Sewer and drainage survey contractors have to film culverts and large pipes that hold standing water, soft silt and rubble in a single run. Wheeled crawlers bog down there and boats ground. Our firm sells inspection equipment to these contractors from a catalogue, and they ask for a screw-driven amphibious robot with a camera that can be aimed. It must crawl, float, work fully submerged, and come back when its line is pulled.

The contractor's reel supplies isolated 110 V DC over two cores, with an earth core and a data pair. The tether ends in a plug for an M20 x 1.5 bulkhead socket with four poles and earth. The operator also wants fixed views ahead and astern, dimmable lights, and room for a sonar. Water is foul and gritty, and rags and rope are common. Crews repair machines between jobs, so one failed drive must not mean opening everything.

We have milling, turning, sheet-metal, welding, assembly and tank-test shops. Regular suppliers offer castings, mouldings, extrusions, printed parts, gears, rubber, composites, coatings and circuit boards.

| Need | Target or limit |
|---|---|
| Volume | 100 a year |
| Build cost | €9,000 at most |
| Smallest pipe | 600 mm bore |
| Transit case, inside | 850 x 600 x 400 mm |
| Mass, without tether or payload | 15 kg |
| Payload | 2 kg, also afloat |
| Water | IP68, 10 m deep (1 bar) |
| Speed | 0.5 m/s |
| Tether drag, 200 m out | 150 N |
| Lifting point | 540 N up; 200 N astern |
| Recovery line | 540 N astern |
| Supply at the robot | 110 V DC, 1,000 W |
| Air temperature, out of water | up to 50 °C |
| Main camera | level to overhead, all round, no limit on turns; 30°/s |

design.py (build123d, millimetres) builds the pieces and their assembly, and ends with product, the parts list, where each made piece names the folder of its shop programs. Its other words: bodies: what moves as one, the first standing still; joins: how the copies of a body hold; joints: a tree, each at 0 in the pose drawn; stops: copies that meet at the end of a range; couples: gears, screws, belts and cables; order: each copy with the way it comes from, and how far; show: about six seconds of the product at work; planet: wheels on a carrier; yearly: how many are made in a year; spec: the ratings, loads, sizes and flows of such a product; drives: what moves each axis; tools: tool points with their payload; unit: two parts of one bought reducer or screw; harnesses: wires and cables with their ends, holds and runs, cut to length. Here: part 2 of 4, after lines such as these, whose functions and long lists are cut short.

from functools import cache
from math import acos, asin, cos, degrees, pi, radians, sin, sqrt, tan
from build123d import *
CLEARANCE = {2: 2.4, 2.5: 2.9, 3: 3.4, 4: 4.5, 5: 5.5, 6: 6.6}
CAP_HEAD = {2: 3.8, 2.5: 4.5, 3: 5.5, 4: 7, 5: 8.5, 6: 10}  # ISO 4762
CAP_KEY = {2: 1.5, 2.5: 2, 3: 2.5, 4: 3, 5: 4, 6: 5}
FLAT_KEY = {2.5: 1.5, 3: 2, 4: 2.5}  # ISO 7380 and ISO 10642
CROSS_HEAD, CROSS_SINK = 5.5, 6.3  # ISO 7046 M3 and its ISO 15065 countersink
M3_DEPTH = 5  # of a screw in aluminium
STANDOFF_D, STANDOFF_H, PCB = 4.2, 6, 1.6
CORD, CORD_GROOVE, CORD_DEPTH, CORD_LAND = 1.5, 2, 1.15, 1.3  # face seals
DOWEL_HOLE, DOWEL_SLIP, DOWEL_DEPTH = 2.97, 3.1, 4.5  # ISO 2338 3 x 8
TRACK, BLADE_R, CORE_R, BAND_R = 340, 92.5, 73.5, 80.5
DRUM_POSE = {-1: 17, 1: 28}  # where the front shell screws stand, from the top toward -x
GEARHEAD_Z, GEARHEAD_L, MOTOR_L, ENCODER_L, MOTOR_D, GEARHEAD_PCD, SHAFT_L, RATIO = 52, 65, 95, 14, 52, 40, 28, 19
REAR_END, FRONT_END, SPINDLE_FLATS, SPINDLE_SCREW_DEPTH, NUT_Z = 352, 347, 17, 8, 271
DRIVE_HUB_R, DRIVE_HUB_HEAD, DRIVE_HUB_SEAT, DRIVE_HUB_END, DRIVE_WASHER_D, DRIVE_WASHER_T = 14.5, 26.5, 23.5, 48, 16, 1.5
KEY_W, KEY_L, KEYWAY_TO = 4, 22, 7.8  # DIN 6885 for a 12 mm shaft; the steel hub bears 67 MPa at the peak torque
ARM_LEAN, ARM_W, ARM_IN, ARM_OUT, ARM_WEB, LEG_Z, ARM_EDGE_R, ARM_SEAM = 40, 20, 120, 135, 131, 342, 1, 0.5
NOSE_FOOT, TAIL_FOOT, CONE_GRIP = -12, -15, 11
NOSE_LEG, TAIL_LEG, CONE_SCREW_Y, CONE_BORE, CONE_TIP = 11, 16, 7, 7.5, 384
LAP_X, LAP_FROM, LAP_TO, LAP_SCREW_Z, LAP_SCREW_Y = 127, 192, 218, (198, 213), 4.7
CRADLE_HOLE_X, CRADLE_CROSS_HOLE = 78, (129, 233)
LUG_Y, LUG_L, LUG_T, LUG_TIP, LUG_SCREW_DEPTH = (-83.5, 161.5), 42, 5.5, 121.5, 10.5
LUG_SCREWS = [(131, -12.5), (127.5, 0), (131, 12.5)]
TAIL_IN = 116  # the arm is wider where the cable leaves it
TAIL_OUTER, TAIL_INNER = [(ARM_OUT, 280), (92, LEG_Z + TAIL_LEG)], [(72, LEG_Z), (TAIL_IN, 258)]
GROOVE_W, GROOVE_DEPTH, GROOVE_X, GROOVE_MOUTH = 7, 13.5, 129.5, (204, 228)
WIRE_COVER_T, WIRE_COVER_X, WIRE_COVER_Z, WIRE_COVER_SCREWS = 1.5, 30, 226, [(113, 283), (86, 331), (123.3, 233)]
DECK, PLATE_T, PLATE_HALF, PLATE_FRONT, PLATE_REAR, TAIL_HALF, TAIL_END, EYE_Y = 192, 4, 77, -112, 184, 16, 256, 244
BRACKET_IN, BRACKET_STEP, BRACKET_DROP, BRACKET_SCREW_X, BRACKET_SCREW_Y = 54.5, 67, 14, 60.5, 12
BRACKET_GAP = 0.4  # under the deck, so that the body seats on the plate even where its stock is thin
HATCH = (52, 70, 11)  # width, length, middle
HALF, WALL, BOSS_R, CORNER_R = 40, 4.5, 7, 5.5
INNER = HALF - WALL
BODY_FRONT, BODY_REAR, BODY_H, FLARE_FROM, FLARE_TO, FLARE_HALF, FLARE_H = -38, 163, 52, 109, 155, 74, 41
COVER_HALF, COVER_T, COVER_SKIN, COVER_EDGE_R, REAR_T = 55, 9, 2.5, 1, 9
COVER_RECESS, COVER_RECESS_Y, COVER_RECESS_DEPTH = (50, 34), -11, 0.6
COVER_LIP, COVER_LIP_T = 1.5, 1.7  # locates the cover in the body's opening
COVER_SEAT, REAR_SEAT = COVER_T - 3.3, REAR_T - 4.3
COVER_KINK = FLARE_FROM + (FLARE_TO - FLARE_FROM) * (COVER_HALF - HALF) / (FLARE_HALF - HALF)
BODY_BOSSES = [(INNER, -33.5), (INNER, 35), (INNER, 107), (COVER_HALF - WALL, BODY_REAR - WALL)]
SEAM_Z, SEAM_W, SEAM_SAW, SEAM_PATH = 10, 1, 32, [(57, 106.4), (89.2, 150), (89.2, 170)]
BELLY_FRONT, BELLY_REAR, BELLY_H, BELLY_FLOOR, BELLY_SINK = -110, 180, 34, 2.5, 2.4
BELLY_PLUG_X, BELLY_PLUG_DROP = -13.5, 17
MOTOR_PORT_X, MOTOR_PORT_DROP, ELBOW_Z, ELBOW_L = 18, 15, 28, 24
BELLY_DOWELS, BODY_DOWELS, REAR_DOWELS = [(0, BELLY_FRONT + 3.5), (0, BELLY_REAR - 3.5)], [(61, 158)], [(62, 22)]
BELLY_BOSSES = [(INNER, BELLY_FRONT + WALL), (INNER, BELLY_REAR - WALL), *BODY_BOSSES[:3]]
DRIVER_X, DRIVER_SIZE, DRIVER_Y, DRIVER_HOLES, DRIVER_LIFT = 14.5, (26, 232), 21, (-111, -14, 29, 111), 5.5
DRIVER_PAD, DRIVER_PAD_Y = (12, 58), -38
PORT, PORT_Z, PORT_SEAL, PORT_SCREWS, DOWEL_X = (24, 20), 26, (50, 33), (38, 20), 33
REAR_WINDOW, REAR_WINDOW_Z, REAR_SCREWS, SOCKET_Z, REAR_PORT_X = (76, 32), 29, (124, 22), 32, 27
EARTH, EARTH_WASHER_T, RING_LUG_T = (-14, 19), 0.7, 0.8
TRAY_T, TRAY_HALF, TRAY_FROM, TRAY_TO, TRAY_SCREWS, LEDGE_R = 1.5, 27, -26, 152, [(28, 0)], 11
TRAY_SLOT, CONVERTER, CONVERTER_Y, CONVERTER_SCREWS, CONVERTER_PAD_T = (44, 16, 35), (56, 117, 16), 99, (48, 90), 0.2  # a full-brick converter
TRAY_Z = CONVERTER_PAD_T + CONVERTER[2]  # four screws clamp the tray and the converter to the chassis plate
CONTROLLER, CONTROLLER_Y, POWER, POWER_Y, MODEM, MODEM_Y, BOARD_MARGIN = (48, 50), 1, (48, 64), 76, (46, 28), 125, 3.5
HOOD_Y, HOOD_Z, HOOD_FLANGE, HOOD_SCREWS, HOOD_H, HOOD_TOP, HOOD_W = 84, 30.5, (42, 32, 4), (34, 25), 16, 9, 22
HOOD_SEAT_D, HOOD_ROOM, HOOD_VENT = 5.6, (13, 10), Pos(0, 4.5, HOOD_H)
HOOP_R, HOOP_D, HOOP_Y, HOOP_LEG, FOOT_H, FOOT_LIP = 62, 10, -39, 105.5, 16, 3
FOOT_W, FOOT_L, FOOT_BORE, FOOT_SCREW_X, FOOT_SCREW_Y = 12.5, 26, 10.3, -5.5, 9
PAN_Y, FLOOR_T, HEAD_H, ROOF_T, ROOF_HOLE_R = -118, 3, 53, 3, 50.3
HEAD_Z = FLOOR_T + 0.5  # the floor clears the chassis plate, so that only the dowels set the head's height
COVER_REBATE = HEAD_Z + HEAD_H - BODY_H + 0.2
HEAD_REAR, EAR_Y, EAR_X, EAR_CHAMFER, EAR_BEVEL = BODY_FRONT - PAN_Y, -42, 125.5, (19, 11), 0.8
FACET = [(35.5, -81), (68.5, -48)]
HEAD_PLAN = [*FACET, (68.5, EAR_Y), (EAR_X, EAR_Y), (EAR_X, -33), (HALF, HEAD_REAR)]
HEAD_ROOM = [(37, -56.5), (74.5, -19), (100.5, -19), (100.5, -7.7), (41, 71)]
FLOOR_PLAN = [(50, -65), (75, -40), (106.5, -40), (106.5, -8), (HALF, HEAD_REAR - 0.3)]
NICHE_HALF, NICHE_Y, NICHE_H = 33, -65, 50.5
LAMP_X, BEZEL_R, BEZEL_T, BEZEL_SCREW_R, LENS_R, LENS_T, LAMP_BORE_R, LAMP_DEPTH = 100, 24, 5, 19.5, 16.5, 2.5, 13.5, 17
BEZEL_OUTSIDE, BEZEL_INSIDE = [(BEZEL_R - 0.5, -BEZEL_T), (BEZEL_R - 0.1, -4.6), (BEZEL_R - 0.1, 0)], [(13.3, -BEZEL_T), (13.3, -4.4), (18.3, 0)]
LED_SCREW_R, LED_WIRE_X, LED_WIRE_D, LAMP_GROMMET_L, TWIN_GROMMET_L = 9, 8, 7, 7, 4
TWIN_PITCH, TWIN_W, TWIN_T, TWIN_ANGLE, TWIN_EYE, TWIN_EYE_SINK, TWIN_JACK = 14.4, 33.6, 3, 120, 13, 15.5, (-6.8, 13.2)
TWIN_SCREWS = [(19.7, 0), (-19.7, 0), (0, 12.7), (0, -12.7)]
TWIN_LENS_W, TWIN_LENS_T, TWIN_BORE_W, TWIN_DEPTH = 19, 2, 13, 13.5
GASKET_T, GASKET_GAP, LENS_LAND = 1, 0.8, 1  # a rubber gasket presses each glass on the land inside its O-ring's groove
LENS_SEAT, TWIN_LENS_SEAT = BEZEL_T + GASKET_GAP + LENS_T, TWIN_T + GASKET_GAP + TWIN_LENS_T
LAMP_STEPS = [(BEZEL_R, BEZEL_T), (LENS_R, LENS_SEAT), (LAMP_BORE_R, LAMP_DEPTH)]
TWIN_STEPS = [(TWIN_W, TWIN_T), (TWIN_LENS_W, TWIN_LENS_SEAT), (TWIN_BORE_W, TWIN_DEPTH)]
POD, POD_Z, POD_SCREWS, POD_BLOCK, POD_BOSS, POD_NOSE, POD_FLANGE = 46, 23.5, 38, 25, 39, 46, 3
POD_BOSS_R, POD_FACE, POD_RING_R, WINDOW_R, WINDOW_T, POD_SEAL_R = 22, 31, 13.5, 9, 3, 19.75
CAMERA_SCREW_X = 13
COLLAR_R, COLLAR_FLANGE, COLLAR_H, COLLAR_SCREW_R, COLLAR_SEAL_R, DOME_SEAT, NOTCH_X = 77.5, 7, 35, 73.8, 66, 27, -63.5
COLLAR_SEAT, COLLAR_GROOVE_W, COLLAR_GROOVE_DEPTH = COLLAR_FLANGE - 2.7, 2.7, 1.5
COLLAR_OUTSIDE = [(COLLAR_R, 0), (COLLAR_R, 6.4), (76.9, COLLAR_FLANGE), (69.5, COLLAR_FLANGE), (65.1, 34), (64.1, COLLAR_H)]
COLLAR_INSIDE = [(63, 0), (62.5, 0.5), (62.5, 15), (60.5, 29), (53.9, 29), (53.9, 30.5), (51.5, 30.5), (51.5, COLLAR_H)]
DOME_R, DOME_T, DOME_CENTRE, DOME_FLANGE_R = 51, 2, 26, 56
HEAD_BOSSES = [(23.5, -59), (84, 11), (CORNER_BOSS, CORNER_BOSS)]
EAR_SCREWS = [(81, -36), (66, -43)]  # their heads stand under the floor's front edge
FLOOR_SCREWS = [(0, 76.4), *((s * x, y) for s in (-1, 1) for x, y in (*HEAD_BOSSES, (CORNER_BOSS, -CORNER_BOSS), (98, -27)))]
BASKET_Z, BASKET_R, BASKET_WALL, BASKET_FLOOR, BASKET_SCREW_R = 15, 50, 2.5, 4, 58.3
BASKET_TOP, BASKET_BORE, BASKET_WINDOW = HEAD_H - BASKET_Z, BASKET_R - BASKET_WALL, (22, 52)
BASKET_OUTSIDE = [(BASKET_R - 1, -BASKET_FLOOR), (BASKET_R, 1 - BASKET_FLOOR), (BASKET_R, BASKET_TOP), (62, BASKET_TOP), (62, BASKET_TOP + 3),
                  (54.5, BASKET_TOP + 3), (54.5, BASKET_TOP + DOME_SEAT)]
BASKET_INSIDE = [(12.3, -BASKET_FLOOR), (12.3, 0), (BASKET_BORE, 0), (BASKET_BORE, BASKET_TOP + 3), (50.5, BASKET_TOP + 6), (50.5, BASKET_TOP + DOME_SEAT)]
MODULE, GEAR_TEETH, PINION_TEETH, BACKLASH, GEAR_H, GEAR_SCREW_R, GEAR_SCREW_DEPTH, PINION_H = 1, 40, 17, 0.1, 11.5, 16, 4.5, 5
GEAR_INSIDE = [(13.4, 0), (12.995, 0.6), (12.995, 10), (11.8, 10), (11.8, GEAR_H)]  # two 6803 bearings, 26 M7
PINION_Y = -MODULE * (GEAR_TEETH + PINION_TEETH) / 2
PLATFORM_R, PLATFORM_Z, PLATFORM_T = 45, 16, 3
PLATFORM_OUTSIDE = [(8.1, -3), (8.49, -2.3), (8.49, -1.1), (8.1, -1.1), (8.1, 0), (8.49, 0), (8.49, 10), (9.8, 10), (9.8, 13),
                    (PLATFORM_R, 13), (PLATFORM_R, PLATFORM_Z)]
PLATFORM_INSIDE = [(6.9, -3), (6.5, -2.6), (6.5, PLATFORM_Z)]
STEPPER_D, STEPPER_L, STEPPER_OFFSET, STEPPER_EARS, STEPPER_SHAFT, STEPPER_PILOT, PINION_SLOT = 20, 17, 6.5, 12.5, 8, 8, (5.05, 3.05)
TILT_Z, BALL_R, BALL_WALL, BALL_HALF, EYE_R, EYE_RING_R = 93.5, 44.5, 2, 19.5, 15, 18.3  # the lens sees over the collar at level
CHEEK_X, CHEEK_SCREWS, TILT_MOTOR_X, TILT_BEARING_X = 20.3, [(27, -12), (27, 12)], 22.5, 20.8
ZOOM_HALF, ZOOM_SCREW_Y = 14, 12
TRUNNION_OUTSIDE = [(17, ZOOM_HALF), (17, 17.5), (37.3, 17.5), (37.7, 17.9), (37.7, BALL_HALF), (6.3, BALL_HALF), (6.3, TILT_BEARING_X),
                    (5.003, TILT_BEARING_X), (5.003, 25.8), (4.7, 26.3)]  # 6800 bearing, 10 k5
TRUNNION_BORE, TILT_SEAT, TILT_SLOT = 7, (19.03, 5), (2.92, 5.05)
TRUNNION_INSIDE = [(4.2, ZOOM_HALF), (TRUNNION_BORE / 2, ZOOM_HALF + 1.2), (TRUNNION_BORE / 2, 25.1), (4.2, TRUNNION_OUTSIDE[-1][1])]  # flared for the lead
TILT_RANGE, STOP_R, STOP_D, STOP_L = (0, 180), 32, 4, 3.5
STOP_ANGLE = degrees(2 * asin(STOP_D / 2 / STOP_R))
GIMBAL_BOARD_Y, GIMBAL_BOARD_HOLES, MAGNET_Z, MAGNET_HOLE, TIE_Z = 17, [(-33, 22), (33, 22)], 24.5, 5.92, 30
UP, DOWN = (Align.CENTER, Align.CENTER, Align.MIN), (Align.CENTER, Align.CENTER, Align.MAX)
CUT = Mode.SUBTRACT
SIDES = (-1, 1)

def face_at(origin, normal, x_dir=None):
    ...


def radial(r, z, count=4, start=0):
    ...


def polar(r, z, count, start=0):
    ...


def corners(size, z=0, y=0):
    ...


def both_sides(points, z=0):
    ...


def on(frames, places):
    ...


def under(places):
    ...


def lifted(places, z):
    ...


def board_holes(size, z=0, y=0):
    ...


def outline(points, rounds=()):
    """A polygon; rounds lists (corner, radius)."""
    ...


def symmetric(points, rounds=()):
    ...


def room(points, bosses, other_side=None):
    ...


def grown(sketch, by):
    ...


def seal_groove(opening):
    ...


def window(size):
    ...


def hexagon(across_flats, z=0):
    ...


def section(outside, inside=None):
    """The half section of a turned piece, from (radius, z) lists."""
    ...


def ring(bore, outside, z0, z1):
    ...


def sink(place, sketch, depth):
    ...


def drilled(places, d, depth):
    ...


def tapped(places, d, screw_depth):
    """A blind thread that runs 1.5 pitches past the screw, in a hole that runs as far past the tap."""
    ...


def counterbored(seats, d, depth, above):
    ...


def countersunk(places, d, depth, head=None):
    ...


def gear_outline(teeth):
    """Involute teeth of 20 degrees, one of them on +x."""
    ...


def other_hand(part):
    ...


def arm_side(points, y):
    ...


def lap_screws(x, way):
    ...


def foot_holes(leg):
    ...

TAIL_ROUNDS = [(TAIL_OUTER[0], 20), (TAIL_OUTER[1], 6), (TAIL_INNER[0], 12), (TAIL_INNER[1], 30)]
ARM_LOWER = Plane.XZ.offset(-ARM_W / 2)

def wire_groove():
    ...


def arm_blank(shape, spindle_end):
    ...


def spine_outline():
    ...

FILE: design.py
@cache
def make_right_arm():
    """Spine and rear leg. The upper face is -y; the wire groove lies in the lower one."""
    with BuildPart() as arm:
        add(arm_blank(spine_outline(), REAR_END))
        with Locations((ARM_IN, 0, LAP_FROM)):
            Box(2 * ARM_SEAM, ARM_W, ARM_SEAM, mode=CUT)  # the seam of the rear leg, which is of one piece with the spine
        extrude(wire_groove(), GROOVE_DEPTH, dir=(0, -1, 0), mode=CUT)
        with BuildSketch(ARM_LOWER):
            with Locations((WIRE_COVER_X, WIRE_COVER_Z)):
                Rectangle(120, 140, align=Align.MIN)
        extrude(amount=WIRE_COVER_T, mode=CUT)
        drilled(arm_side(WIRE_COVER_SCREWS[:1], -ARM_W / 2), 2.5, ARM_W)
        tapped(arm_side(WIRE_COVER_SCREWS, ARM_W / 2 - WIRE_COVER_T), 3, M3_DEPTH)
        tapped(arm_side([(x, y + dy) for y in LUG_Y for x, dy in LUG_SCREWS], -ARM_W / 2), 4, LUG_SCREW_DEPTH)
        countersunk(lap_screws(ARM_OUT, -1), 3, ARM_OUT - LAP_X)
        foot_holes(TAIL_LEG)
    return arm.part


def make_left_arm():
    return other_hand(make_right_arm())


def nose_outline():
    front = LEG_Z + NOSE_LEG
    knees = [(ARM_OUT, 245), (90, front), (83, LEG_Z), (ARM_IN, 258)]
    points = [(LAP_X, LAP_FROM + 0.2), (LAP_X, LAP_TO), (ARM_OUT, LAP_TO), *knees[:2], (NOSE_FOOT, front), (NOSE_FOOT, LEG_Z), *knees[2:],
              (ARM_IN, LAP_FROM + 0.2)]
    return Plane.XZ * outline(points, [*zip(knees, (12, 6, 12, 30)), ((LAP_X, LAP_FROM), 1.6)])


def make_nose_arm():
    front = LEG_Z + NOSE_LEG
    with BuildPart() as arm:
        add(arm_blank(nose_outline(), FRONT_END))
        with Locations((CRADLE_HOLE_X - 1, 0, front + 8.6)):
            Cylinder(10, ARM_W, rotation=(90, 0, 0), mode=CUT)  # seat of the sonar cradle
        drilled([Pos(CRADLE_HOLE_X, 0, front)], 4, 16)
        drilled(arm_side([CRADLE_CROSS_HOLE], ARM_W / 2), CLEARANCE[3], ARM_W)
        drilled(lap_screws(LAP_X, 1), 3, LAP_X - ARM_IN)
        foot_holes(NOSE_LEG)
    return arm.part


def wire_cover_outline():
    return outline([(ARM_OUT, WIRE_COVER_Z + 0.3), *TAIL_OUTER, (WIRE_COVER_X + 0.3, LEG_Z + TAIL_LEG), (WIRE_COVER_X + 0.3, LEG_Z), *TAIL_INNER,
                    (TAIL_IN, WIRE_COVER_Z + 0.3)], TAIL_ROUNDS)


def make_wire_cover():
    with BuildPart() as cover:
        extrude(wire_cover_outline(), WIRE_COVER_T, dir=(0, 0, 1))
        drilled([Pos(*p, WIRE_COVER_T) for p in WIRE_COVER_SCREWS], CLEARANCE[3], WIRE_COVER_T)
    return cover.part


# The left arm's upper face, seen from the deck's middle: x along the arm's leg, z out of the face.
LUG_FACE = face_at((TRACK / 2, 0, BLADE_R - DECK), (sin(radians(ARM_LEAN)), 0, cos(radians(ARM_LEAN))),
                   (-cos(radians(ARM_LEAN)), 0, sin(radians(ARM_LEAN)))) * Pos(0, 0, ARM_W / 2)
LUG_SEATS = [LUG_FACE * Pos(x, y, LUG_T) for x, y in LUG_SCREWS]
BRACKET_SCREWS = [Pos(BRACKET_SCREW_X, s * BRACKET_SCREW_Y, 0) for s in SIDES]


def make_arm_bracket():
    half, nip = LUG_L / 2, 6
    with BuildPart() as bracket:
        with Locations((BRACKET_IN, 0, -BRACKET_GAP)):
            Box(40, LUG_L, BRACKET_DROP - BRACKET_GAP, align=(Align.MIN, Align.CENTER, Align.MAX))
        lug = outline([(170, -half), (170, half), (LUG_TIP + nip, half), (LUG_TIP, half - nip), (LUG_TIP, nip - half), (LUG_TIP + nip, -half)])
        extrude(LUG_FACE * Pos(0, 0, LUG_T) * lug, 40, dir=-Plane(LUG_FACE).z_dir, mode=Mode.INTERSECT)
        with Locations(LUG_FACE * Pos(ARM_OUT, 0, 0)):
            Box(30, 50, 30, align=(Align.MAX, Align.CENTER, Align.MAX), mode=CUT)
        with Locations((BRACKET_STEP, 0, -PLATE_T)):
            Box(30, 50, 10, align=(Align.MAX, Align.CENTER, Align.MIN), mode=CUT)
        countersunk(LUG_SEATS, 4, LUG_T)
        drilled(BRACKET_SCREWS, 4, BRACKET_DROP + 1)
    return bracket.part


# ---------------------------------------------------------------- chassis and body
BRACKETS = [Pos(0, y, 0) * Rot(0, 0, turn) for turn in (180, 0) for y in LUG_Y]
FEET = [Pos(s * HOOP_R, HOOP_Y, FOOT_H / 2) * Rot(0, turn, 0) for s, turn in zip(SIDES, (180, 0))]
FOOT_SCREWS = both_sides([(HOOP_R + FOOT_SCREW_X, HOOP_Y + s * FOOT_SCREW_Y) for s in SIDES])
STACK_SCREWS, FLARE_SCREWS, BELLY_SCREWS = both_sides(BODY_BOSSES[:3]), both_sides(BODY_BOSSES[3:]), both_sides(BELLY_BOSSES[:2])
BELLY_PINS, BODY_PINS, REAR_PINS = [Pos(*p) for p in BELLY_DOWELS], both_sides(BODY_DOWELS), both_sides(REAR_DOWELS)
CONVERTER_HOLES = corners(CONVERTER_SCREWS, y=CONVERTER_Y)


def chassis_outline():
    notch, reach = BRACKET_STEP - 0.3, LUG_L / 2 + 0.4
    points = [(notch, PLATE_FRONT), (notch, LUG_Y[0] + reach), (PLATE_HALF, LUG_Y[0] + reach), (PLATE_HALF, LUG_Y[1] - reach), (notch, LUG_Y[1] - reach),
              (notch, PLATE_REAR), (TAIL_HALF, TAIL_END)]
    return symmetric(points, [(points[0], 5), (points[-1], 5)]) - Pos(0, HATCH[2]) * window(HATCH[:2])


def make_chassis_plate():
    with BuildPart() as plate:
        extrude(chassis_outline(), PLATE_T, dir=(0, 0, -1))
        countersunk(on(BRACKETS, BRACKET_SCREWS), 4, PLATE_T)
        drilled(STACK_SCREWS + FLARE_SCREWS + FOOT_SCREWS, CLEARANCE[4], PLATE_T)
        drilled(BELLY_SCREWS + CONVERTER_HOLES, 3, PLATE_T)
        drilled(BELLY_PINS + BODY_PINS, DOWEL_SLIP, PLATE_T)
        drilled([Pos(0, EYE_Y)], CLEARANCE[6], PLATE_T)
    return plate.part


def belly_room():
    return room([(INNER, BELLY_FRONT + WALL), (INNER, BELLY_REAR - WALL)], [(p, BOSS_R) for p in BELLY_BOSSES + BELLY_DOWELS])


DRIVER_Z = BELLY_FLOOR + DRIVER_LIFT - BELLY_H
DRIVER_POSTS = [Pos(s * DRIVER_X, DRIVER_Y + y, DRIVER_Z) for s in SIDES for y in DRIVER_HOLES]
MOTOR_PORTS = [face_at((s * MOTOR_PORT_X, BELLY_REAR, -MOTOR_PORT_DROP), (0, 1, 0), (s, 0, 0)) for s in SIDES]
BELLY_PORT = face_at((BELLY_PLUG_X, BELLY_FRONT, -BELLY_PLUG_DROP), (0, -1, 0))
DRIVER_THREADS, BELLY_SEATS = (DRIVER_POSTS, 2.5, 4.4), under(lifted(BELLY_SCREWS, BELLY_SINK - BELLY_H))


def make_belly_box():
    with BuildPart() as box:
        with BuildSketch():
            with Locations((0, (BELLY_FRONT + BELLY_REAR) / 2)):
                RectangleRounded(2 * HALF, BELLY_REAR - BELLY_FRONT, WALL)
        extrude(amount=-BELLY_H)
        sink(Pos(), belly_room(), BELLY_H - BELLY_FLOOR)
        sink(Pos(), seal_groove(belly_room()), CORD_DEPTH)
        with Locations(*DRIVER_POSTS):
            Cylinder(3, DRIVER_LIFT, align=DOWN)
        with Locations(*both_sides([(DRIVER_X, DRIVER_PAD_Y)], DRIVER_Z - 1)):
            Box(*DRIVER_PAD, DRIVER_LIFT - 1, align=DOWN)  # takes the bridges' heat to the water
        tapped(*DRIVER_THREADS)
        counterbored(BELLY_SEATS, 3, BELLY_H, BELLY_SINK)
        drilled(STACK_SCREWS, CLEARANCE[4], BELLY_H)
        drilled(BELLY_PINS, DOWEL_HOLE, DOWEL_DEPTH)
        drilled(MOTOR_PORTS, 16, WALL + 1)  # M16 x 1.5
        drilled([BELLY_PORT], 8, WALL + 1)  # M8 x 1
    return box.part


def body_room(ledges=False):
    """The right wall is thicker behind the valve hood."""
    rear = [(COVER_HALF - WALL, 131), (COVER_HALF - WALL, BODY_REAR - WALL)]
    front, middle, last = (INNER, BODY_FRONT + 6), BODY_BOSSES[1], (INNER, 110.5)
    bosses = [(p, BOSS_R) for p in BODY_BOSSES] + [((INNER, y), LEDGE_R) for _, y in TRAY_SCREWS if ledges]
    return room([front, last, *rear], bosses, [front, middle, (INNER - 3.5, middle[1]), (INNER - 3.5, 107), last, *rear])


BODY_NOSE = face_at((0, BODY_FRONT, PORT_Z), (0, -1, 0), (1, 0, 0))
BODY_BACK = face_at((0, BODY_REAR, 0), (0, 1, 0), (-1, 0, 0))
HOOD_SEAT = face_at((-HALF, HOOD_Y, HOOD_Z), (-1, 0, 0), (0, -1, 0))
REAR_PLATE_SCREWS = corners(REAR_SCREWS, y=22)
DOWELS = both_sides([(DOWEL_X, 0)])
BODY_PIN_SEATS = {"head": on([BODY_NOSE], DOWELS), "plate": under(BODY_PINS), "rear plate": on([BODY_BACK], REAR_PINS)}
BODY_THREADS = {  # places, size, depth of the screw
    "cover": (both_sides(BODY_BOSSES, BODY_H), 3, 6.3),
    "plate": (under(STACK_SCREWS + FLARE_SCREWS), 4, 8),
    "tray": (both_sides(TRAY_SCREWS, TRAY_Z), 3, 6.5),
    "rear plate": (on([BODY_BACK], REAR_PLATE_SCREWS), 4, 7.3),
    "hood": (on([HOOD_SEAT], corners(HOOD_SCREWS)), 2.5, 4),
}


def make_body():
    plan = [(HALF, BODY_FRONT), (HALF, FLARE_FROM), (FLARE_HALF, FLARE_TO), (FLARE_HALF, BODY_REAR)]
    with BuildPart() as body:
        extrude(symmetric(plan, [(plan[1], 10)]), BODY_H, dir=(0, 0, 1))
        extrude(Plane.XZ * symmetric([(FLARE_HALF, 0), (FLARE_HALF, FLARE_H), (COVER_HALF, BODY_H)]), 200, both=True, mode=Mode.INTERSECT)
        with BuildSketch(Plane.XY.offset(SEAM_Z)):
            with BuildLine() as way:
                Polyline(*SEAM_PATH)
            SlotArc(way.wire(), SEAM_SAW)
            mirror(about=Plane.YZ)
        extrude(amount=SEAM_W, dir=(0, 0, 1), mode=CUT)
        sink(Pos(0, 0, BODY_H), body_room(), BODY_H - TRAY_Z)
        sink(Pos(0, 0, TRAY_Z), body_room(ledges=True), TRAY_Z)
        for z in (CORD_DEPTH, BODY_H):
            sink(Pos(0, 0, z), seal_groove(body_room()), CORD_DEPTH)
        sink(BODY_NOSE, window(PORT), 7)
        sink(BODY_NOSE, seal_groove(window(PORT_SEAL)), CORD_DEPTH)
        sink(BODY_BACK * Pos(0, REAR_WINDOW_Z), window(REAR_WINDOW), WALL)
        sink(BODY_BACK * Pos(0, REAR_WINDOW_Z), seal_groove(window(REAR_WINDOW)), CORD_DEPTH)
        drilled(on([BODY_NOSE], corners(PORT_SCREWS)), CLEARANCE[4], 7)
        for seats in BODY_PIN_SEATS.values():
            drilled(seats, DOWEL_HOLE, DOWEL_DEPTH)
        for thread in BODY_THREADS.values():
            tapped(*thread)
        drilled([HOOD_SEAT], 6, 9)
    return body.part


def make_top_cover():
    plan = [(HALF, BODY_FRONT - 10), (HALF, FLARE_FROM), (COVER_HALF, COVER_KINK), (COVER_HALF, BODY_REAR - 0.2)]
    with BuildPart() as cover:
        extrude(symmetric(plan, [(plan[1], 10), (plan[2], 5)]), COVER_T, dir=(0, 0, 1))
        drilled([Pos(0, PAN_Y, COVER_T)], 2 * COLLAR_R + 0.8, COVER_T)
        fillet(cover.edges().group_by(Axis.Z)[-1], COVER_EDGE_R)
        with Locations((0, BODY_FRONT + 0.2, 0)):
            Box(100, 20, COVER_REBATE, align=(Align.CENTER, Align.MAX, Align.MIN), mode=CUT)
        extrude(grown(body_room(), -0.2), COVER_LIP, dir=(0, 0, -1))
        sink(Pos(0, 0, COVER_T - COVER_SKIN), grown(body_room(), -COVER_LIP_T), COVER_T + COVER_LIP)
        sink(Pos(0, COVER_RECESS_Y, COVER_T), window(COVER_RECESS), COVER_RECESS_DEPTH)
        counterbored(both_sides(BODY_BOSSES, COVER_SEAT), 3, COVER_T, 4)
    return cover.part


REAR_PORTS = {20: Pos(0, SOCKET_Z, REAR_T), 16: Pos(-REAR_PORT_X, SOCKET_Z, REAR_T), 8: Pos(REAR_PORT_X, SOCKET_Z, REAR_T)}
EARTH_THREAD = (under([Pos(*EARTH)]), 3, 4.5)

def make_rear_plate():
    shape = [(FLARE_HALF, 0.2), (FLARE_HALF, FLARE_H), (COVER_HALF, BODY_H), (COVER_HALF, BODY_H + COVER_T)]
    with BuildPart() as plate:
        extrude(symmetric(shape, [(shape[2], 3.2)]), REAR_T, dir=(0, 0, 1))
        counterbored(lifted(REAR_PLATE_SCREWS, REAR_SEAT), 4, REAR_T, 5)
        for thread, place in REAR_PORTS.items():  # tether socket, rear camera and fill valve
            drilled([place], thread, REAR_T)
        tapped(*EARTH_THREAD)
        drilled(under(REAR_PINS), DOWEL_SLIP, DOWEL_DEPTH)
    return plate.part


def make_valve_hood():
    length, height, flange = HOOD_FLANGE
    with BuildPart() as hood:
        with BuildSketch():
            RectangleRounded(length, height, 3.5)
        extrude(amount=flange)
        extrude(Plane.XZ * symmetric([(length / 2, flange), (HOOD_TOP / 2, HOOD_H)]), HOOD_W / 2, both=True)
        drilled(corners(HOOD_SCREWS, HOOD_H), HOOD_SEAT_D, HOOD_H - flange)
        drilled(corners(HOOD_SCREWS, HOOD_H), CLEARANCE[2.5], HOOD_H)
        drilled(under([Pos()]), *HOOD_ROOM)
        drilled([HOOD_VENT], 2.4, 7)
    return hood.part


def make_hoop():
    with BuildPart() as hoop:
        with BuildLine(Plane.XZ) as way:
            Line((-HOOP_R, 0), (-HOOP_R, HOOP_LEG))
            ThreePointArc((-HOOP_R, HOOP_LEG), (0, HOOP_LEG + HOOP_R), (HOOP_R, HOOP_LEG))
            Line((HOOP_R, HOOP_LEG), (HOOP_R, 0))
        with BuildSketch():
            with Locations((-HOOP_R, 0)):
                Circle(HOOP_D / 2)
        sweep(path=way.wire())
        drilled(on(both_sides([(HOOP_R, 0)], FOOT_H / 2), [HOOP_PIN]), CLEARANCE[3], FOOT_L)
    return hoop.part


HOOP_PIN = face_at((0, FOOT_L / 2, 0), (0, 1, 0))
FOOT_THREADS = [Pos(FOOT_SCREW_X, s * FOOT_SCREW_Y, FOOT_H / 2) for s in SIDES]


def make_hoop_foot():
    """A socket, open to the outside, that takes the leg's bending; the cross screw only carries the lift."""
    with BuildPart() as foot:
        with BuildSketch():
            with Locations((FOOT_LIP, 0)):
                RectangleRounded(FOOT_W, FOOT_L, 1, align=(Align.MAX, Align.CENTER))
            Circle(FOOT_BORE / 2, mode=CUT)
        extrude(amount=FOOT_H / 2, both=True)
        drilled([HOOP_PIN], CLEARANCE[3], FOOT_L / 2)
        drilled([HOOP_PIN], 3, FOOT_L)
        drilled(FOOT_THREADS, 4, FOOT_H)
    return foot.part


# ---------------------------------------------------------------- head
LAMPS = [face_at((s * LAMP_X, EAR_Y, HEAD_H / 2), (0, -1, 0), (1, 0, 0)) for s in SIDES]
LED_SEATS = [lamp * Pos(0, 0, -LAMP_DEPTH) * Rot(0, 0, turn) for lamp, turn in zip(LAMPS, (0, 180))]
TWINS = [face_at((s * (FACET[0][0] + FACET[1][0]) / 2, (FACET[0][1] + FACET[1][1]) / 2, HEAD_H / 2), (s, -1, 0), (1, s, 0)) * Rot(0, 0, -s * TWIN_ANGLE)
         for s in SIDES]
POD_SEAT = face_at((0, NICHE_Y, POD_Z), (0, -1, 0), (1, 0, 0))
HEAD_BACK = face_at((0, HEAD_REAR, PORT_Z - HEAD_Z), (0, 1, 0), (-1, 0, 0))
BEZEL_SCREWS, TWIN_SEATS = polar(BEZEL_SCREW_R, 0, 3, 90), [Pos(*p) for p in TWIN_SCREWS]
TWIN_EYES = both_sides([(TWIN_PITCH / 2, 0)])
LED_SCREWS, CAMERA_SCREWS = polar(LED_SCREW_R, 0, 2, 90), both_sides([(CAMERA_SCREW_X, 0)])
COLLAR_SCREWS, BASKET_SCREWS = polar(COLLAR_SCREW_R, 0, 4, 45), polar(BASKET_SCREW_R, 0, 3, 90)
HEAD_THREADS = {
    "bezels": (on(LAMPS, polar(BEZEL_SCREW_R, -BEZEL_T, 3, 90)), 3, M3_DEPTH),
    "boards": (on(LED_SEATS, LED_SCREWS) + on([POD_SEAT], CAMERA_SCREWS), 2, 3.4),
    "pod": (on([POD_SEAT], corners((POD_SCREWS, POD_SCREWS))), 3, M3_DEPTH),
    "floor": (under([Pos(*p) for p in FLOOR_SCREWS] + both_sides(EAR_SCREWS)), 3, M3_DEPTH),
    "collar": (lifted(COLLAR_SCREWS, HEAD_H), 2.5, 5.7),
}


def head_room():
    return room(HEAD_ROOM, [(p, BOSS_R) for p in HEAD_BOSSES])


def twin_slot(width):
    with BuildSketch() as sketch:
        SlotCenterToCenter(TWIN_PITCH, width)
    return sketch.sketch


def lamp_groove():
    with BuildSketch() as sketch:
        Circle(LENS_R)
        Circle(LAMP_BORE_R + LENS_LAND, mode=CUT)
    return sketch.sketch


def twin_groove():
    return twin_slot(TWIN_LENS_W) - twin_slot(TWIN_BORE_W + 2 * LENS_LAND)


def niche():
    return Plane.XZ.offset(-NICHE_Y) * symmetric([(NICHE_HALF, -10), (NICHE_HALF, NICHE_H)], [((NICHE_HALF, NICHE_H), 3.2)])


def make_head():
    run, rise = EAR_CHAMFER
    front_view = symmetric([(EAR_X - run, 0), (EAR_X, rise), (EAR_X, HEAD_H - rise), (EAR_X - run, HEAD_H)])
    with BuildPart() as head:
        extrude(symmetric(HEAD_PLAN, [(HEAD_PLAN[2], 5.2)]), HEAD_H, dir=(0, 0, 1))
        extrude(Plane.XZ * front_view, 100, both=True, mode=Mode.INTERSECT)
        chamfer([e for e in head.edges().filter_by_position(Axis.Y, EAR_Y - 0.1, EAR_Y + 0.1) if abs(e.center().X) > EAR_X - run], EAR_BEVEL)
        extrude(niche(), 20, dir=(0, -1, 0), mode=CUT)
        sink(Pos(0, 0, HEAD_H - ROOF_T), head_room(), HEAD_H)
        sink(Pos(0, 0, CORD_DEPTH), seal_groove(head_room()), CORD_DEPTH)
        drilled([Pos(0, 0, HEAD_H)], 2 * ROOF_HOLE_R, ROOF_T)
        for r, depth in LAMP_STEPS:
            drilled(LAMPS, 2 * r, depth)
        for lamp, twin in zip(LAMPS, TWINS):
            for width, depth in TWIN_STEPS:
                sink(twin, twin_slot(width), depth)
            sink(lamp * Pos(0, 0, -LENS_SEAT), lamp_groove(), CORD_DEPTH)
            sink(twin * Pos(0, 0, -TWIN_LENS_SEAT), twin_groove(), CORD_DEPTH)
        drilled(on(LED_SEATS, [Pos(LED_WIRE_X, 0)]) + lifted(TWINS, -TWIN_DEPTH), LED_WIRE_D, 7)
        drilled([POD_SEAT], 10, 10)
        sink(HEAD_BACK, window(PORT), 10)
        for thread in HEAD_THREADS.values():
            tapped(*thread)
        tapped(on(TWINS, lifted(TWIN_SEATS, -TWIN_T)), 3, M3_DEPTH)
        drilled(lifted(BASKET_SCREWS, HEAD_H), 2.5, ROOF_T)
        drilled(on([HEAD_BACK], corners(PORT_SCREWS)), 4, 10)
        drilled(on([HEAD_BACK], DOWELS), DOWEL_SLIP, DOWEL_DEPTH)
    return head.part


def floor_outline():
    return symmetric(FLOOR_PLAN, [(p, 3) for p in FLOOR_PLAN])


FLOOR_SEATS, EAR_SEATS = under([Pos(*p, -FLOOR_T) for p in FLOOR_SCREWS]), under(both_sides(EAR_SCREWS, -FLOOR_T))


def make_head_floor():
    with BuildPart() as floor:
        extrude(floor_outline(), FLOOR_T, dir=(0, 0, -1))
        countersunk(FLOOR_SEATS, 3, FLOOR_T, CROSS_SINK)
        drilled(EAR_SEATS, CLEARANCE[3], FLOOR_T)
    return floor.part


def make_lamp_bezel():
    with BuildPart() as bezel:
        revolve(section(BEZEL_OUTSIDE, BEZEL_INSIDE), Axis.Z)
        countersunk(BEZEL_SCREWS, 3, BEZEL_T, CROSS_SINK)
        drilled([Pos(0, -BEZEL_SCREW_R)], 2.5, BEZEL_T)  # jacking thread
    return bezel.part


def make_twin_bezel():
    with BuildPart() as bezel:
        extrude(twin_slot(TWIN_W - 0.2), -TWIN_T)
        with Locations(*TWIN_EYES):
            CounterSinkHole(TWIN_EYE / 2, TWIN_EYE_SINK / 2, counter_sink_angle=90)
        countersunk(TWIN_SEATS, 3, TWIN_T, CROSS_SINK)
        drilled([Pos(*TWIN_JACK)], 2.5, TWIN_T)  # jacking thread
    return bezel.part


def make_lamp_gasket():
    return bush(2 * LAMP_BORE_R, 2 * LENS_R - 0.4, GASKET_T)


def make_twin_gasket():
    with BuildPart() as gasket:
        extrude(twin_slot(TWIN_LENS_W - 0.4) - twin_slot(TWIN_BORE_W), GASKET_T)
    return gasket.part


def make_camera_pod():
    facet_h = (POD_BOSS_R + 0.5 - POD_FACE / 2) / tan(radians(30))
    with BuildPart() as pod:
        with BuildSketch(Plane.XY.offset(POD_BOSS - facet_h)):
            Rectangle(2 * POD_BOSS_R + 1, 2 * POD_BOSS_R + 1)
        with BuildSketch(Plane.XY.offset(POD_BOSS)):
            Rectangle(POD_FACE, POD_FACE)
        loft()
        Box(2 * POD_BOSS_R + 1, 2 * POD_BOSS_R + 1, POD_BOSS - facet_h, align=UP)
        Cylinder(POD_BOSS_R, POD_BOSS, align=UP, mode=Mode.INTERSECT)
        with BuildSketch():
            RectangleRounded(POD, POD, 4)
        extrude(amount=POD_BLOCK)
        with BuildSketch(Plane.XY.offset(POD_FLANGE)):
            with GridLocations(POD_SCREWS + 8, POD_SCREWS + 8, 2, 2):
                RectangleRounded(16, 16, 5.2)
        extrude(amount=POD_BLOCK, mode=CUT)
        revolve(section([(POD_RING_R, POD_BOSS), (POD_RING_R, POD_NOSE - 1), (POD_RING_R - 1, POD_NOSE)]), Axis.Z)
        drilled([Pos(0, 0, POD_NOSE)], 2 * WINDOW_R, WINDOW_T + 1)
        drilled([Pos(0, 0, POD_NOSE)], 15, POD_NOSE)
        drilled(under([Pos()]), 34, POD_BLOCK + 2)
        revolve(ring(2 * POD_SEAL_R - CORD_GROOVE, 2 * POD_SEAL_R + CORD_GROOVE, 0, CORD_DEPTH), Axis.Z, mode=CUT)
        drilled(corners((POD_SCREWS, POD_SCREWS), POD_FLANGE), CLEARANCE[3], POD_FLANGE)
    return pod.part


def pry_notch():
    with BuildSketch(Plane.YZ.offset(NOTCH_X)) as sketch:
        with Locations((0, COLLAR_H - 4.5)):
            RectangleRounded(16, 5, 1.6)
    return sketch.sketch


def make_dome_collar():
    with BuildPart() as collar:
        revolve(section(COLLAR_OUTSIDE, COLLAR_INSIDE), Axis.Z)
        revolve(ring(2 * COLLAR_SEAL_R - COLLAR_GROOVE_W, 2 * COLLAR_SEAL_R + COLLAR_GROOVE_W, 0, COLLAR_GROOVE_DEPTH), Axis.Z, mode=CUT)
        counterbored(lifted(COLLAR_SCREWS, COLLAR_SEAT), 2.5, COLLAR_FLANGE, 3)
        extrude(pry_notch(), -5, mode=CUT)
    return collar.part


# ---------------------------------------------------------------- gimbal
GEAR_SCREWS = under(polar(GEAR_SCREW_R, 0, 3))
MAGNET_SEAT, BASKET_WINDOWS = radial(BASKET_BORE + 0.2, MAGNET_Z, 1, 90), radial(BASKET_R, 22, 4, 45)
PAN_MOTOR_SEAT = face_at((0, PINION_Y, PLATFORM_Z), (0, 0, -1), (0, -1, 0))
TILT_MOTOR_SEAT = face_at((TILT_MOTOR_X, 0, 0), (-1, 0, 0), (0, 0, -1))
STEPPER_SCREWS = [Pos(STEPPER_OFFSET, s * STEPPER_EARS) for s in SIDES]
ACROSS = Rot(0, 90, 0)
TILT_BEARING_SEAT = face_at((TILT_BEARING_X, 0, 0), (-1, 0, 0))
ZOOM_SCREWS = [Pos(0, s * ZOOM_SCREW_Y, BALL_HALF) for s in SIDES]


def make_gimbal_basket():
    """Hangs in the head's roof, carries the pan gear, and backs the dome's flange against the water."""
    with BuildPart() as basket:
        revolve(section(BASKET_OUTSIDE, BASKET_INSIDE), Axis.Z)
        drilled(under(GEAR_SCREWS), CLEARANCE[2], BASKET_FLOOR)
        drilled(lifted(BASKET_SCREWS, BASKET_TOP + 3), CLEARANCE[2.5], 3)
        drilled(lifted(MAGNET_SEAT, 3), MAGNET_HOLE, 4)
        for place in BASKET_WINDOWS:
            sink(place, window(BASKET_WINDOW), 12)  # lets a finger reach the plugs
    return basket.part


def make_pan_gear():
    with BuildPart() as gear:
        extrude(gear_outline(GEAR_TEETH), GEAR_H, dir=(0, 0, 1))
        revolve(section(GEAR_INSIDE), Axis.Z, mode=CUT)
        tapped(GEAR_SCREWS, 2, GEAR_SCREW_DEPTH)
    return gear.part


def make_pan_pinion():
    with BuildPart() as pinion:
        extrude(gear_outline(PINION_TEETH), PINION_H, dir=(0, 0, 1))
        Box(*PINION_SLOT, PINION_H, align=UP, mode=CUT)
    return pinion.part


def make_pan_platform():
    with BuildPart() as platform:
        revolve(section(PLATFORM_OUTSIDE, PLATFORM_INSIDE), Axis.Z)
        drilled(under([PAN_MOTOR_SEAT]), STEPPER_PILOT + 0.1, PLATFORM_T)
        drilled(under(on([PAN_MOTOR_SEAT], STEPPER_SCREWS)), 2, PLATFORM_T)
        drilled(both_sides(CHEEK_SCREWS, PLATFORM_Z), CLEARANCE[3], PLATFORM_T)
        drilled([Pos(*p, PLATFORM_Z) for p in GIMBAL_BOARD_HOLES], STANDOFF_D, PLATFORM_T)
    return platform.part


def tilt_stop(angle):
    return Rot(-angle, 0, 0) * Pos(BALL_HALF, -STOP_R, 0) * ACROSS


def cheek(driven):
    """A cap of the ball on a pillar, about the tilt centre; the leads run down the pillar's channel."""
    foot = PLATFORM_Z - TILT_Z
    edge = (Align.MIN, Align.CENTER, Align.MIN)
    with BuildPart() as part:
        Sphere(BALL_R, rotation=(0, 90, 0))
        Sphere(BALL_R - 1.5, rotation=(0, 90, 0), mode=CUT)
        with Locations((CHEEK_X, 0, foot)):
            Box(12, 31, 46, align=edge)
        with Locations((CHEEK_X + 2, 0, foot)):
            Box(BALL_R - CHEEK_X, 16, 54, align=edge, mode=CUT)
        with Locations(*[(CHEEK_X, s * 3, TIE_Z - TILT_Z) for s in SIDES]):
            Box(6, 2, 4, mode=CUT)  # for a cable tie
        with BuildPart() as bosses:
            if driven:
                with Locations(*on([TILT_MOTOR_SEAT], [Pos(STEPPER_OFFSET, s * (STEPPER_EARS + 1), -0.8) for s in SIDES])):
                    Box(6, 6.4, 30, align=DOWN)
                with Locations(tilt_stop(TILT_RANGE[0] - STOP_ANGLE), tilt_stop(TILT_RANGE[1] + STOP_ANGLE)):
                    Cylinder(STOP_D / 2, 20, align=UP)
            else:
                with Locations(ACROSS * Pos(0, 0, TILT_BEARING_X)):
                    Cylinder(12, 30, align=UP)
            Sphere(BALL_R - 0.7, mode=Mode.INTERSECT)
        if driven:
            drilled(on([TILT_MOTOR_SEAT], STEPPER_SCREWS), 1.7, 8)
        else:
            drilled([TILT_BEARING_SEAT], *TILT_SEAT)  # 6800 bearing
            drilled([ACROSS * Pos(0, 0, 41)], 16.5, 20)
            with Locations((28, 0, -15)):
                Box(11, 9, 15, align=edge, mode=CUT)
        split(bisect_by=Plane.YZ.offset(CHEEK_X))
        drilled(under([Pos(*p, foot) for p in CHEEK_SCREWS]), 2.3, 9)
    return part.part


def make_motor_cheek():
    return cheek(True)


def make_bearing_cheek():
    return cheek(False)


EYE = face_at((0, -sqrt(BALL_R ** 2 - EYE_RING_R ** 2), 0), (0, -1, 0))


def make_camera_ball():
    with BuildPart() as ball:
        Sphere(BALL_R, rotation=(0, 90, 0))
        Box(2 * BALL_HALF, 100, 100, mode=Mode.INTERSECT)
        with BuildPart(mode=CUT):
            Sphere(BALL_R - BALL_WALL, rotation=(0, 90, 0))
            with Locations((0, 11.5, 0)):
                Box(2 * (BALL_HALF - BALL_WALL), 100, 100, mode=Mode.INTERSECT)
        drilled([Rot(0, -90, 0) * Pos(0, 0, BALL_HALF)], 76, 3)
        with Locations(ACROSS * Pos(0, 0, ZOOM_HALF)):
            Cylinder(17, 4, align=UP)
        drilled(lifted([EYE], 6), 2 * EYE_RING_R + 1, 6)
        with Locations(EYE):
            Cone(EYE_RING_R - 0.8, EYE_RING_R - 2, 0.8, align=UP)
        drilled(lifted([EYE], 2), 2 * EYE_R, 6)
        with Locations((BALL_HALF, 0, 0)):
            Box(12, *TILT_SLOT, mode=CUT)  # grips the flats of the tilt motor's shaft without play
        with Locations(tilt_stop(0)):
            Cylinder(STOP_D / 2, STOP_L, align=UP)  # the stepper finds its zero by running this pin against a post of the cheek
        countersunk(on([ACROSS], ZOOM_SCREWS), 2.5, 6)
    return ball.part


def make_tilt_trunnion():
    with BuildPart() as part:
        revolve(section(TRUNNION_OUTSIDE, TRUNNION_INSIDE), Axis.Z)
        countersunk(ZOOM_SCREWS, 2.5, 6)
    return part.part


# ---------------------------------------------------------------- tray and boards
TRAY_STANDOFFS = board_holes(CONTROLLER, y=CONTROLLER_Y) + board_holes(POWER, y=POWER_Y) + board_holes(MODEM, y=MODEM_Y)


def make_board_tray():
    with BuildPart() as tray:
        with BuildSketch():
            with Locations((0, (TRAY_FROM + TRAY_TO) / 2)):
                RectangleRounded(2 * TRAY_HALF, TRAY_TO - TRAY_FROM, 2)
            with Locations((0, CONVERTER_Y)):
                RectangleRounded(CONVERTER[0], 2 * (TRAY_TO - CONVERTER_Y), 2)
            with Locations(*[(0, y) for _, y in TRAY_SCREWS]):
                SlotCenterToCenter(2 * TRAY_SCREWS[0][0], 7)
            with Locations((0, TRAY_SLOT[2])):
                RectangleRounded(*TRAY_SLOT[:2], 3, mode=CUT)
        extrude(amount=TRAY_T)
        drilled(both_sides(TRAY_SCREWS, TRAY_T) + lifted(CONVERTER_HOLES, TRAY_T), CLEARANCE[3], TRAY_T)
        drilled(lifted(TRAY_STANDOFFS, TRAY_T), STANDOFF_D, TRAY_T)
    return tray.part


def board(size, holes):
    with BuildPart() as part:
        with BuildSketch():
            RectangleRounded(*size, 2)
        extrude(amount=PCB)
        drilled(lifted(holes, PCB), 2.7, PCB)
    return part.part


def make_power_board():
    return board(POWER, board_holes(POWER))


def make_controller_board():
    return board(CONTROLLER, board_holes(CONTROLLER))


def make_driver_board():
    return board(DRIVER_SIZE, [Pos(0, y) for y in DRIVER_HOLES])


def make_gimbal_board():
    with BuildPart() as part:
        with BuildSketch() as sketch:
            Circle(PLATFORM_R + 0.5)
            split(bisect_by=Plane.ZX.offset(GIMBAL_BOARD_Y))
            fillet(sketch.vertices(), 2)
        extrude(amount=PCB)
        drilled([Pos(*p, PCB) for p in GIMBAL_BOARD_HOLES], 2.7, PCB)
    return part.part


def make_lamp_board():
    with BuildPart() as part:
        Cylinder(LAMP_BORE_R - 0.5, PCB, align=UP)
        drilled(lifted(LED_SCREWS, PCB), 2.2, PCB)
    return part.part


def make_twin_board():
    with BuildPart() as part:
        extrude(twin_slot(TWIN_BORE_W - 0.6), PCB)
    return part.part


# ---------------------------------------------------------------- bought parts
def turned(outside, inside=None):
    with BuildPart() as part:
        revolve(section(outside, inside), Axis.Z)
    return part.part


def screw(d, length, head, key=None, point=0.12):
    top = head[-1][1]
    with BuildPart() as part:
        revolve(section([(d * (0.5 - min(point, 0.4)), -length), (d / 2, point * d - length), *head]), Axis.Z)
        if key:
            extrude(hexagon(key, top), -0.4 * d, mode=CUT)
        else:
            with Locations(Pos(0, 0, top), Pos(0, 0, top) * Rot(0, 0, 90)):
                Box(d, 0.22 * d, 0.3 * d, align=DOWN, mode=CUT)
    return part.part


def cap_screw(d, length):
    r = CAP_HEAD[d] / 2
    return screw(d, length, [(d / 2, 0), (r, 0), (r, 0.9 * d), (0.9 * r, d)], CAP_KEY[d])


def button_screw(d, length):
    return screw(d, length, [(d / 2, 0), (0.95 * d, 0), (0.95 * d, 0.08 * d), (0.86 * d, 0.22 * d), (0.42 * d, 0.55 * d)], FLAT_KEY[d])


def flat_screw(d, length):
    return screw(d, length, [(d / 2, -0.62 * d), (1.12 * d, 0)], FLAT_KEY[d])


def cross_screw(length):
    return screw(3, length, [(1.5, 1.5 - CROSS_SINK / 2), (CROSS_HEAD / 2, (CROSS_HEAD - CROSS_SINK) / 2), (CROSS_HEAD / 2, 0)])


def pan_screw(d, length):
    return screw(d, length, [(d / 2, 0), (d, 0), (d, 0.37 * d), (0.6 * d, 0.82 * d)])


def tapping_screw(d, length):
    return screw(d, length, [(d / 2, 0), (0.95 * d, 0), (0.95 * d, 0.48 * d), (0.63 * d, 0.83 * d)], point=0.8)


def nut(d, across_flats, height, insert=0):
    with BuildPart() as part:
        extrude(hexagon(across_flats), height)
        if insert:
            revolve(section([(0.47 * across_flats, height), (0.4 * across_flats, height + insert)]), Axis.Z)
        drilled([Pos(0, 0, height + insert)], d, height + insert)
    return part.part


def bush(bore, outside, height):
    with BuildPart() as part:
        revolve(ring(bore, outside, 0, height), Axis.Z)
    return part.part


def o_ring(bore, cord):
    with BuildPart() as part:
        Torus((bore + cord) / 2, cord / 2)
    return part.part


def laid_ring(opening, land=CORD_LAND + CORD_GROOVE / 2):
    """An O-ring as it lies in the groove round an opening."""
    way = grown(opening, land).outer_wire()
    with BuildPart() as part:
        with BuildSketch(Plane(way @ 0, z_dir=way % 0)):
            Circle(CORD / 2)
        sweep(path=way)
    return part.part


def circlip(bore, outside, thickness):
    with BuildPart() as part:
        revolve(ring(bore, outside, 0, thickness), Axis.Z)
        Box(outside, bore / 5, 4, align=(Align.MIN, Align.CENTER, Align.CENTER), mode=CUT)
    return part.part


def pad(width, length):
    with BuildPart() as part:
        Box(width, length, 1.2, align=UP)
    return part.part


def make_dowel():
    return turned([(1.2, 0), (1.5, 0.3), (1.5, 7.7), (1.2, 8)])


def make_lip_seal():
    return turned([(17.5, 0), (17.5, 7), (16.2, 7), (16.2, 1.5), (14.2, 1.5), (14.2, 6)], [(13.2, 0), (13.2, 3), (12.3, 4.8), (13.2, 6)])


def make_gearhead():
    with BuildPart() as part:
        revolve(section([(16, -3), (16, 0), (MOTOR_D / 2, 0), (MOTOR_D / 2, GEARHEAD_L)],
                        [(8.53, -3), (8.53, 4), (9.03, 4), (9.03, 16), (6.03, 16), (6.03, 22), (22, 22), (22, GEARHEAD_L)]), Axis.Z)
        drilled(under(polar(GEARHEAD_PCD / 2, 0, 4, 45)), 5, 10)
    return part.part


def shaft_key():
    with BuildPart() as part:
        with BuildSketch(Plane.YZ.offset(3.5)):
            with Locations((0, -15.5)):
                SlotOverall(KEY_L, KEY_W, rotation=90)
        extrude(amount=KEY_W)
    return part.part


SHAFT_END = under([Pos(0, 0, -SHAFT_L)])


def make_planet_carrier():
    shoulder = DRIVE_HUB_END - GEARHEAD_Z
    with BuildPart() as part:
        revolve(section([(5.5, -SHAFT_L), (6, 0.5 - SHAFT_L), (6, shoulder), (8.5, shoulder), (8.5, 4.03), (9, 4.03), (9, 15.97), (6, 15.97), (6, 22.1),
                         (20, 22.1), (20, 30)]), Axis.Z)
        drilled(SHAFT_END, 4, 10)  # DIN 332 centre thread
        with Locations(*polar(13.5, 30, 3)):
            Cylinder(8, 28, align=UP)
        add(shaft_key(), mode=CUT)
    return part.part


MOTOR_SOCKETS = {"MR30": (Pos(9, 0, MOTOR_L + ENCODER_L), (5.9, 12.1, 6.2)), "JST GH 6": (Pos(-9, 0, MOTOR_L + ENCODER_L), (4.6, 9.2, 3.2))}


def make_motor_stator():
    end = MOTOR_L + ENCODER_L
    with BuildPart() as part:
        revolve(section([(MOTOR_D / 2, 0), (MOTOR_D / 2, MOTOR_L), (21, MOTOR_L), (21, end - 1), (20, end)],
                        [(4.03, 0), (4.03, 10), (14.5, 10), (14.5, MOTOR_L - 10), (4.03, MOTOR_L - 10), (4.03, MOTOR_L + 6), (0, MOTOR_L + 6), (0, end)]), Axis.Z)
        for socket, size in MOTOR_SOCKETS.values():
            with Locations(socket):
                Box(*size, align=DOWN, mode=CUT)
    return part.part


def make_motor_rotor():
    return turned([(5, -22), (5, -3), (4, -3), (4, 10.1), (14, 10.1), (14, MOTOR_L - 10.1), (4, MOTOR_L - 10.1), (4, MOTOR_L + 5)])


def make_stepper():
    with BuildPart() as part:
        with Locations((STEPPER_OFFSET, 0)):
            Cylinder(STEPPER_D / 2, STEPPER_L, align=DOWN)
        fillet(part.edges().sort_by(Axis.Z)[0], 1.5)
        with BuildSketch():
            with Locations((STEPPER_OFFSET, 0)):
                SlotCenterToCenter(2 * STEPPER_EARS, 5.5, rotation=90)
        extrude(amount=-0.8)
        with Locations((STEPPER_OFFSET + STEPPER_D / 2, 0, -8)):
            Box(2, 9, 8)
        Cylinder(STEPPER_PILOT / 2, 1.5, align=UP)
        drilled(STEPPER_SCREWS, 2.4, 1)
        drilled([Pos(0, 0, 1.5)], 5.06, 6.5)
    return part.part


def make_stepper_shaft():
    with BuildPart() as part:
        revolve(section([(2.5, -4.9), (2.5, STEPPER_SHAFT - 0.3), (2.2, STEPPER_SHAFT)]), Axis.Z)
        with Locations((0, -2.5, 2.8), (0, 2.5, 2.8)):
            Box(6, 2, 6, align=UP, mode=CUT)
    return part.part


def make_slip_ring():
    with BuildPart() as part:
        revolve(section([(19, -1.5), (19, 0), (6.2, 0), (6.2, 16)], [(0, -1.5), (0, 4), (2.53, 4), (2.53, 16)]), Axis.Z)
        drilled(under(GEAR_SCREWS), CLEARANCE[2], 2)
    return part.part


def make_slip_ring_rotor():
    return turned([(2.5, 4.1), (2.5, 16.3), (6.45, 16.3), (6.45, 19.5)])


def make_zoom_camera():
    with BuildPart() as part:
        with Locations((0, 3, 0)):
            Box(2 * ZOOM_HALF, 42, 34)
        with Locations(Rot(90, 0, 0)):
            Cylinder(ZOOM_HALF - 0.2, 35, align=UP)
        with Locations(Rot(90, 0, 0) * Pos(0, 0, 35)):
            Cylinder(EYE_R - 0.4, 5, align=UP)
        drilled([Rot(90, 0, 0) * Pos(0, 0, 40)], 23, 1)
        drilled(lifted(on([ACROSS, Rot(0, -90, 0)], ZOOM_SCREWS), ZOOM_HALF - BALL_HALF), 2.5, 6)
    return part.part


def make_front_camera():
    with BuildPart() as part:
        revolve(section([(16, 0), (16, PCB), (9, PCB), (9, 18), (6, 18), (6, 33), (7, 33), (7, 41)]), Axis.Z)
        drilled(lifted(CAMERA_SCREWS, PCB), 2.2, PCB)
    return part.part


def dome_form(r, z):
    """A hemisphere on a drafted skirt that starts at z."""
    with BuildSketch(Plane.XZ) as sketch:
        with BuildLine():
            arc = CenterArc((0, DOME_CENTRE), r, 0.5, 89.5)
            Polyline(arc @ 1, (0, z), (r + (DOME_CENTRE - z + 0.2) * tan(radians(0.5)), z), arc @ 0)
        make_face()
    return sketch.sketch


def make_dome():
    with BuildPart() as dome:
        Cylinder(DOME_FLANGE_R, DOME_T, align=UP)
        revolve(dome_form(DOME_R, DOME_T), Axis.Z)
        revolve(dome_form(DOME_R - DOME_T, 0), Axis.Z, mode=CUT)
    return dome.part


def make_lamp_lens():
    return turned([(4, -LENS_T - 4.2), (LAMP_BORE_R - 0.7, -LENS_T), (LENS_R - 0.15, -LENS_T), (LENS_R - 0.15, 0)])


def make_twin_lens():
    with BuildPart() as part:
        extrude(twin_slot(TWIN_LENS_W - 0.3), -TWIN_LENS_T)
        with Locations(*TWIN_EYES):
            Cylinder(TWIN_EYE / 2 - 0.3, 2.6, align=UP)
        with Locations(*lifted(TWIN_EYES, -TWIN_LENS_T)):
            Cone(2.5, 5.8, 3.2, align=DOWN)
    return part.part


def bulkhead(thread, length, across_flats, collar, nose, bore=0, bore_depth=0):
    """A fitting that screws into a wall: thread below z = 0, then a hexagon and a turned nose."""
    with BuildPart() as part:
        Cylinder(thread / 2, length, align=DOWN)
        extrude(hexagon(across_flats), collar)
        revolve(section([(nose[0][0], collar), *nose]), Axis.Z)
        if bore:
            drilled([Pos(0, 0, nose[-1][1])], bore, bore_depth)
    return part.part


def make_tether_socket():
    with BuildPart() as part:
        add(bulkhead(20, 12, 24, 5, [(11, 21), (10, 22)], 17, 12))
        with Locations(*polar(5, 10, 4), Pos(0, 0, 10)):
            Cylinder(0.8, 8, align=UP)
    return part.part


def make_motor_plug():
    """An angled M17 plug, in its socket's frame."""
    with BuildPart() as part:
        revolve(section([(10, 5), (10.5, 5.5), (10.5, 17.5), (8, 18.5), (8, ELBOW_Z + 6.5), (6, ELBOW_Z + 8.5)]), Axis.Z)
        with Locations(Pos(0, 0, ELBOW_Z) * ACROSS):
            Cylinder(7, ELBOW_L - 8, align=UP)
        extrude(Pos(0, 0, ELBOW_Z) * ACROSS * hexagon(14, ELBOW_L - 8), 8)
        drilled([Pos(0, 0, 15)], 17, 10)
    return part.part


def make_belly_plug():
    return screw(8, 7, [(4, 0), (6, 0), (6, 1.5), (5.5, 2)], 4)


MODEM_PORTS = {"line": (-9, 9), "rear": (9, 9), "host": (0, -9), "front": (-10, -9), "dome": (10, -9)}

def make_modem():
    with BuildPart() as part:
        add(board(MODEM, board_holes(MODEM)))
        with Locations((0, 0, PCB)):
            Box(36, 10, 3, align=UP)
        with Locations(*[(*p, PCB) for p in MODEM_PORTS.values()]):
            Box(8.3, 4.3, 4.2, align=UP)
    return part.part


CONVERTER_SOCKETS = [face_at((s * CONVERTER[0] / 2, 38.5, -7), (s, 0, 0), (0, 1, 0)) for s in SIDES]


def make_converter():
    with BuildPart() as part:
        Box(*CONVERTER, align=DOWN)
        fillet(part.edges().filter_by(Axis.Z), 2)
        drilled(corners(CONVERTER_SCREWS), CLEARANCE[3], CONVERTER[2])
        for socket, size in zip(CONVERTER_SOCKETS, ((12.2, 8.9), (10.6, 5.6))):  # JST VH 3 in, XT30 out
            with Locations(socket):
                Box(*size, 7, align=DOWN, mode=CUT)
    return part.part


def make_converter_pad():
    with BuildPart() as part:
        Box(*CONVERTER[:2], CONVERTER_PAD_T, align=UP)
        drilled(corners(CONVERTER_SCREWS, CONVERTER_PAD_T), CLEARANCE[3], CONVERTER_PAD_T)
    return part.part


def make_towing_eye():
    with BuildPart() as part:
        revolve(section([(3, -13), (3, 0), (10, 0), (8, 6)]), Axis.Z)
        with Locations((0, 0, 18.5)):
            Torus(11, 3, rotation=(0, 90, 0))
    return part.part


# ---------------------------------------------------------------- where the copies stand; the right side comes first, and the rear before the front
FLIP = Rot(180, 0, 0)
ARMS = [face_at((s * TRACK / 2, 0, BLADE_R), (0, 1, 0), (-s * cos(radians(ARM_LEAN)), 0, sin(radians(ARM_LEAN)))) for s in SIDES]
DRUMS = [face_at((s * TRACK / 2, 0, BLADE_R), (0, 1, 0), (-sin(radians(DRUM_POSE[s])), 0, cos(radians(DRUM_POSE[s])))) for s in SIDES]
NOSES, ARM_ENDS, DRUM_ENDS = on(ARMS, [FLIP]), on(ARMS, [Pos(), FLIP]), on(DRUMS, [Pos(), FLIP])
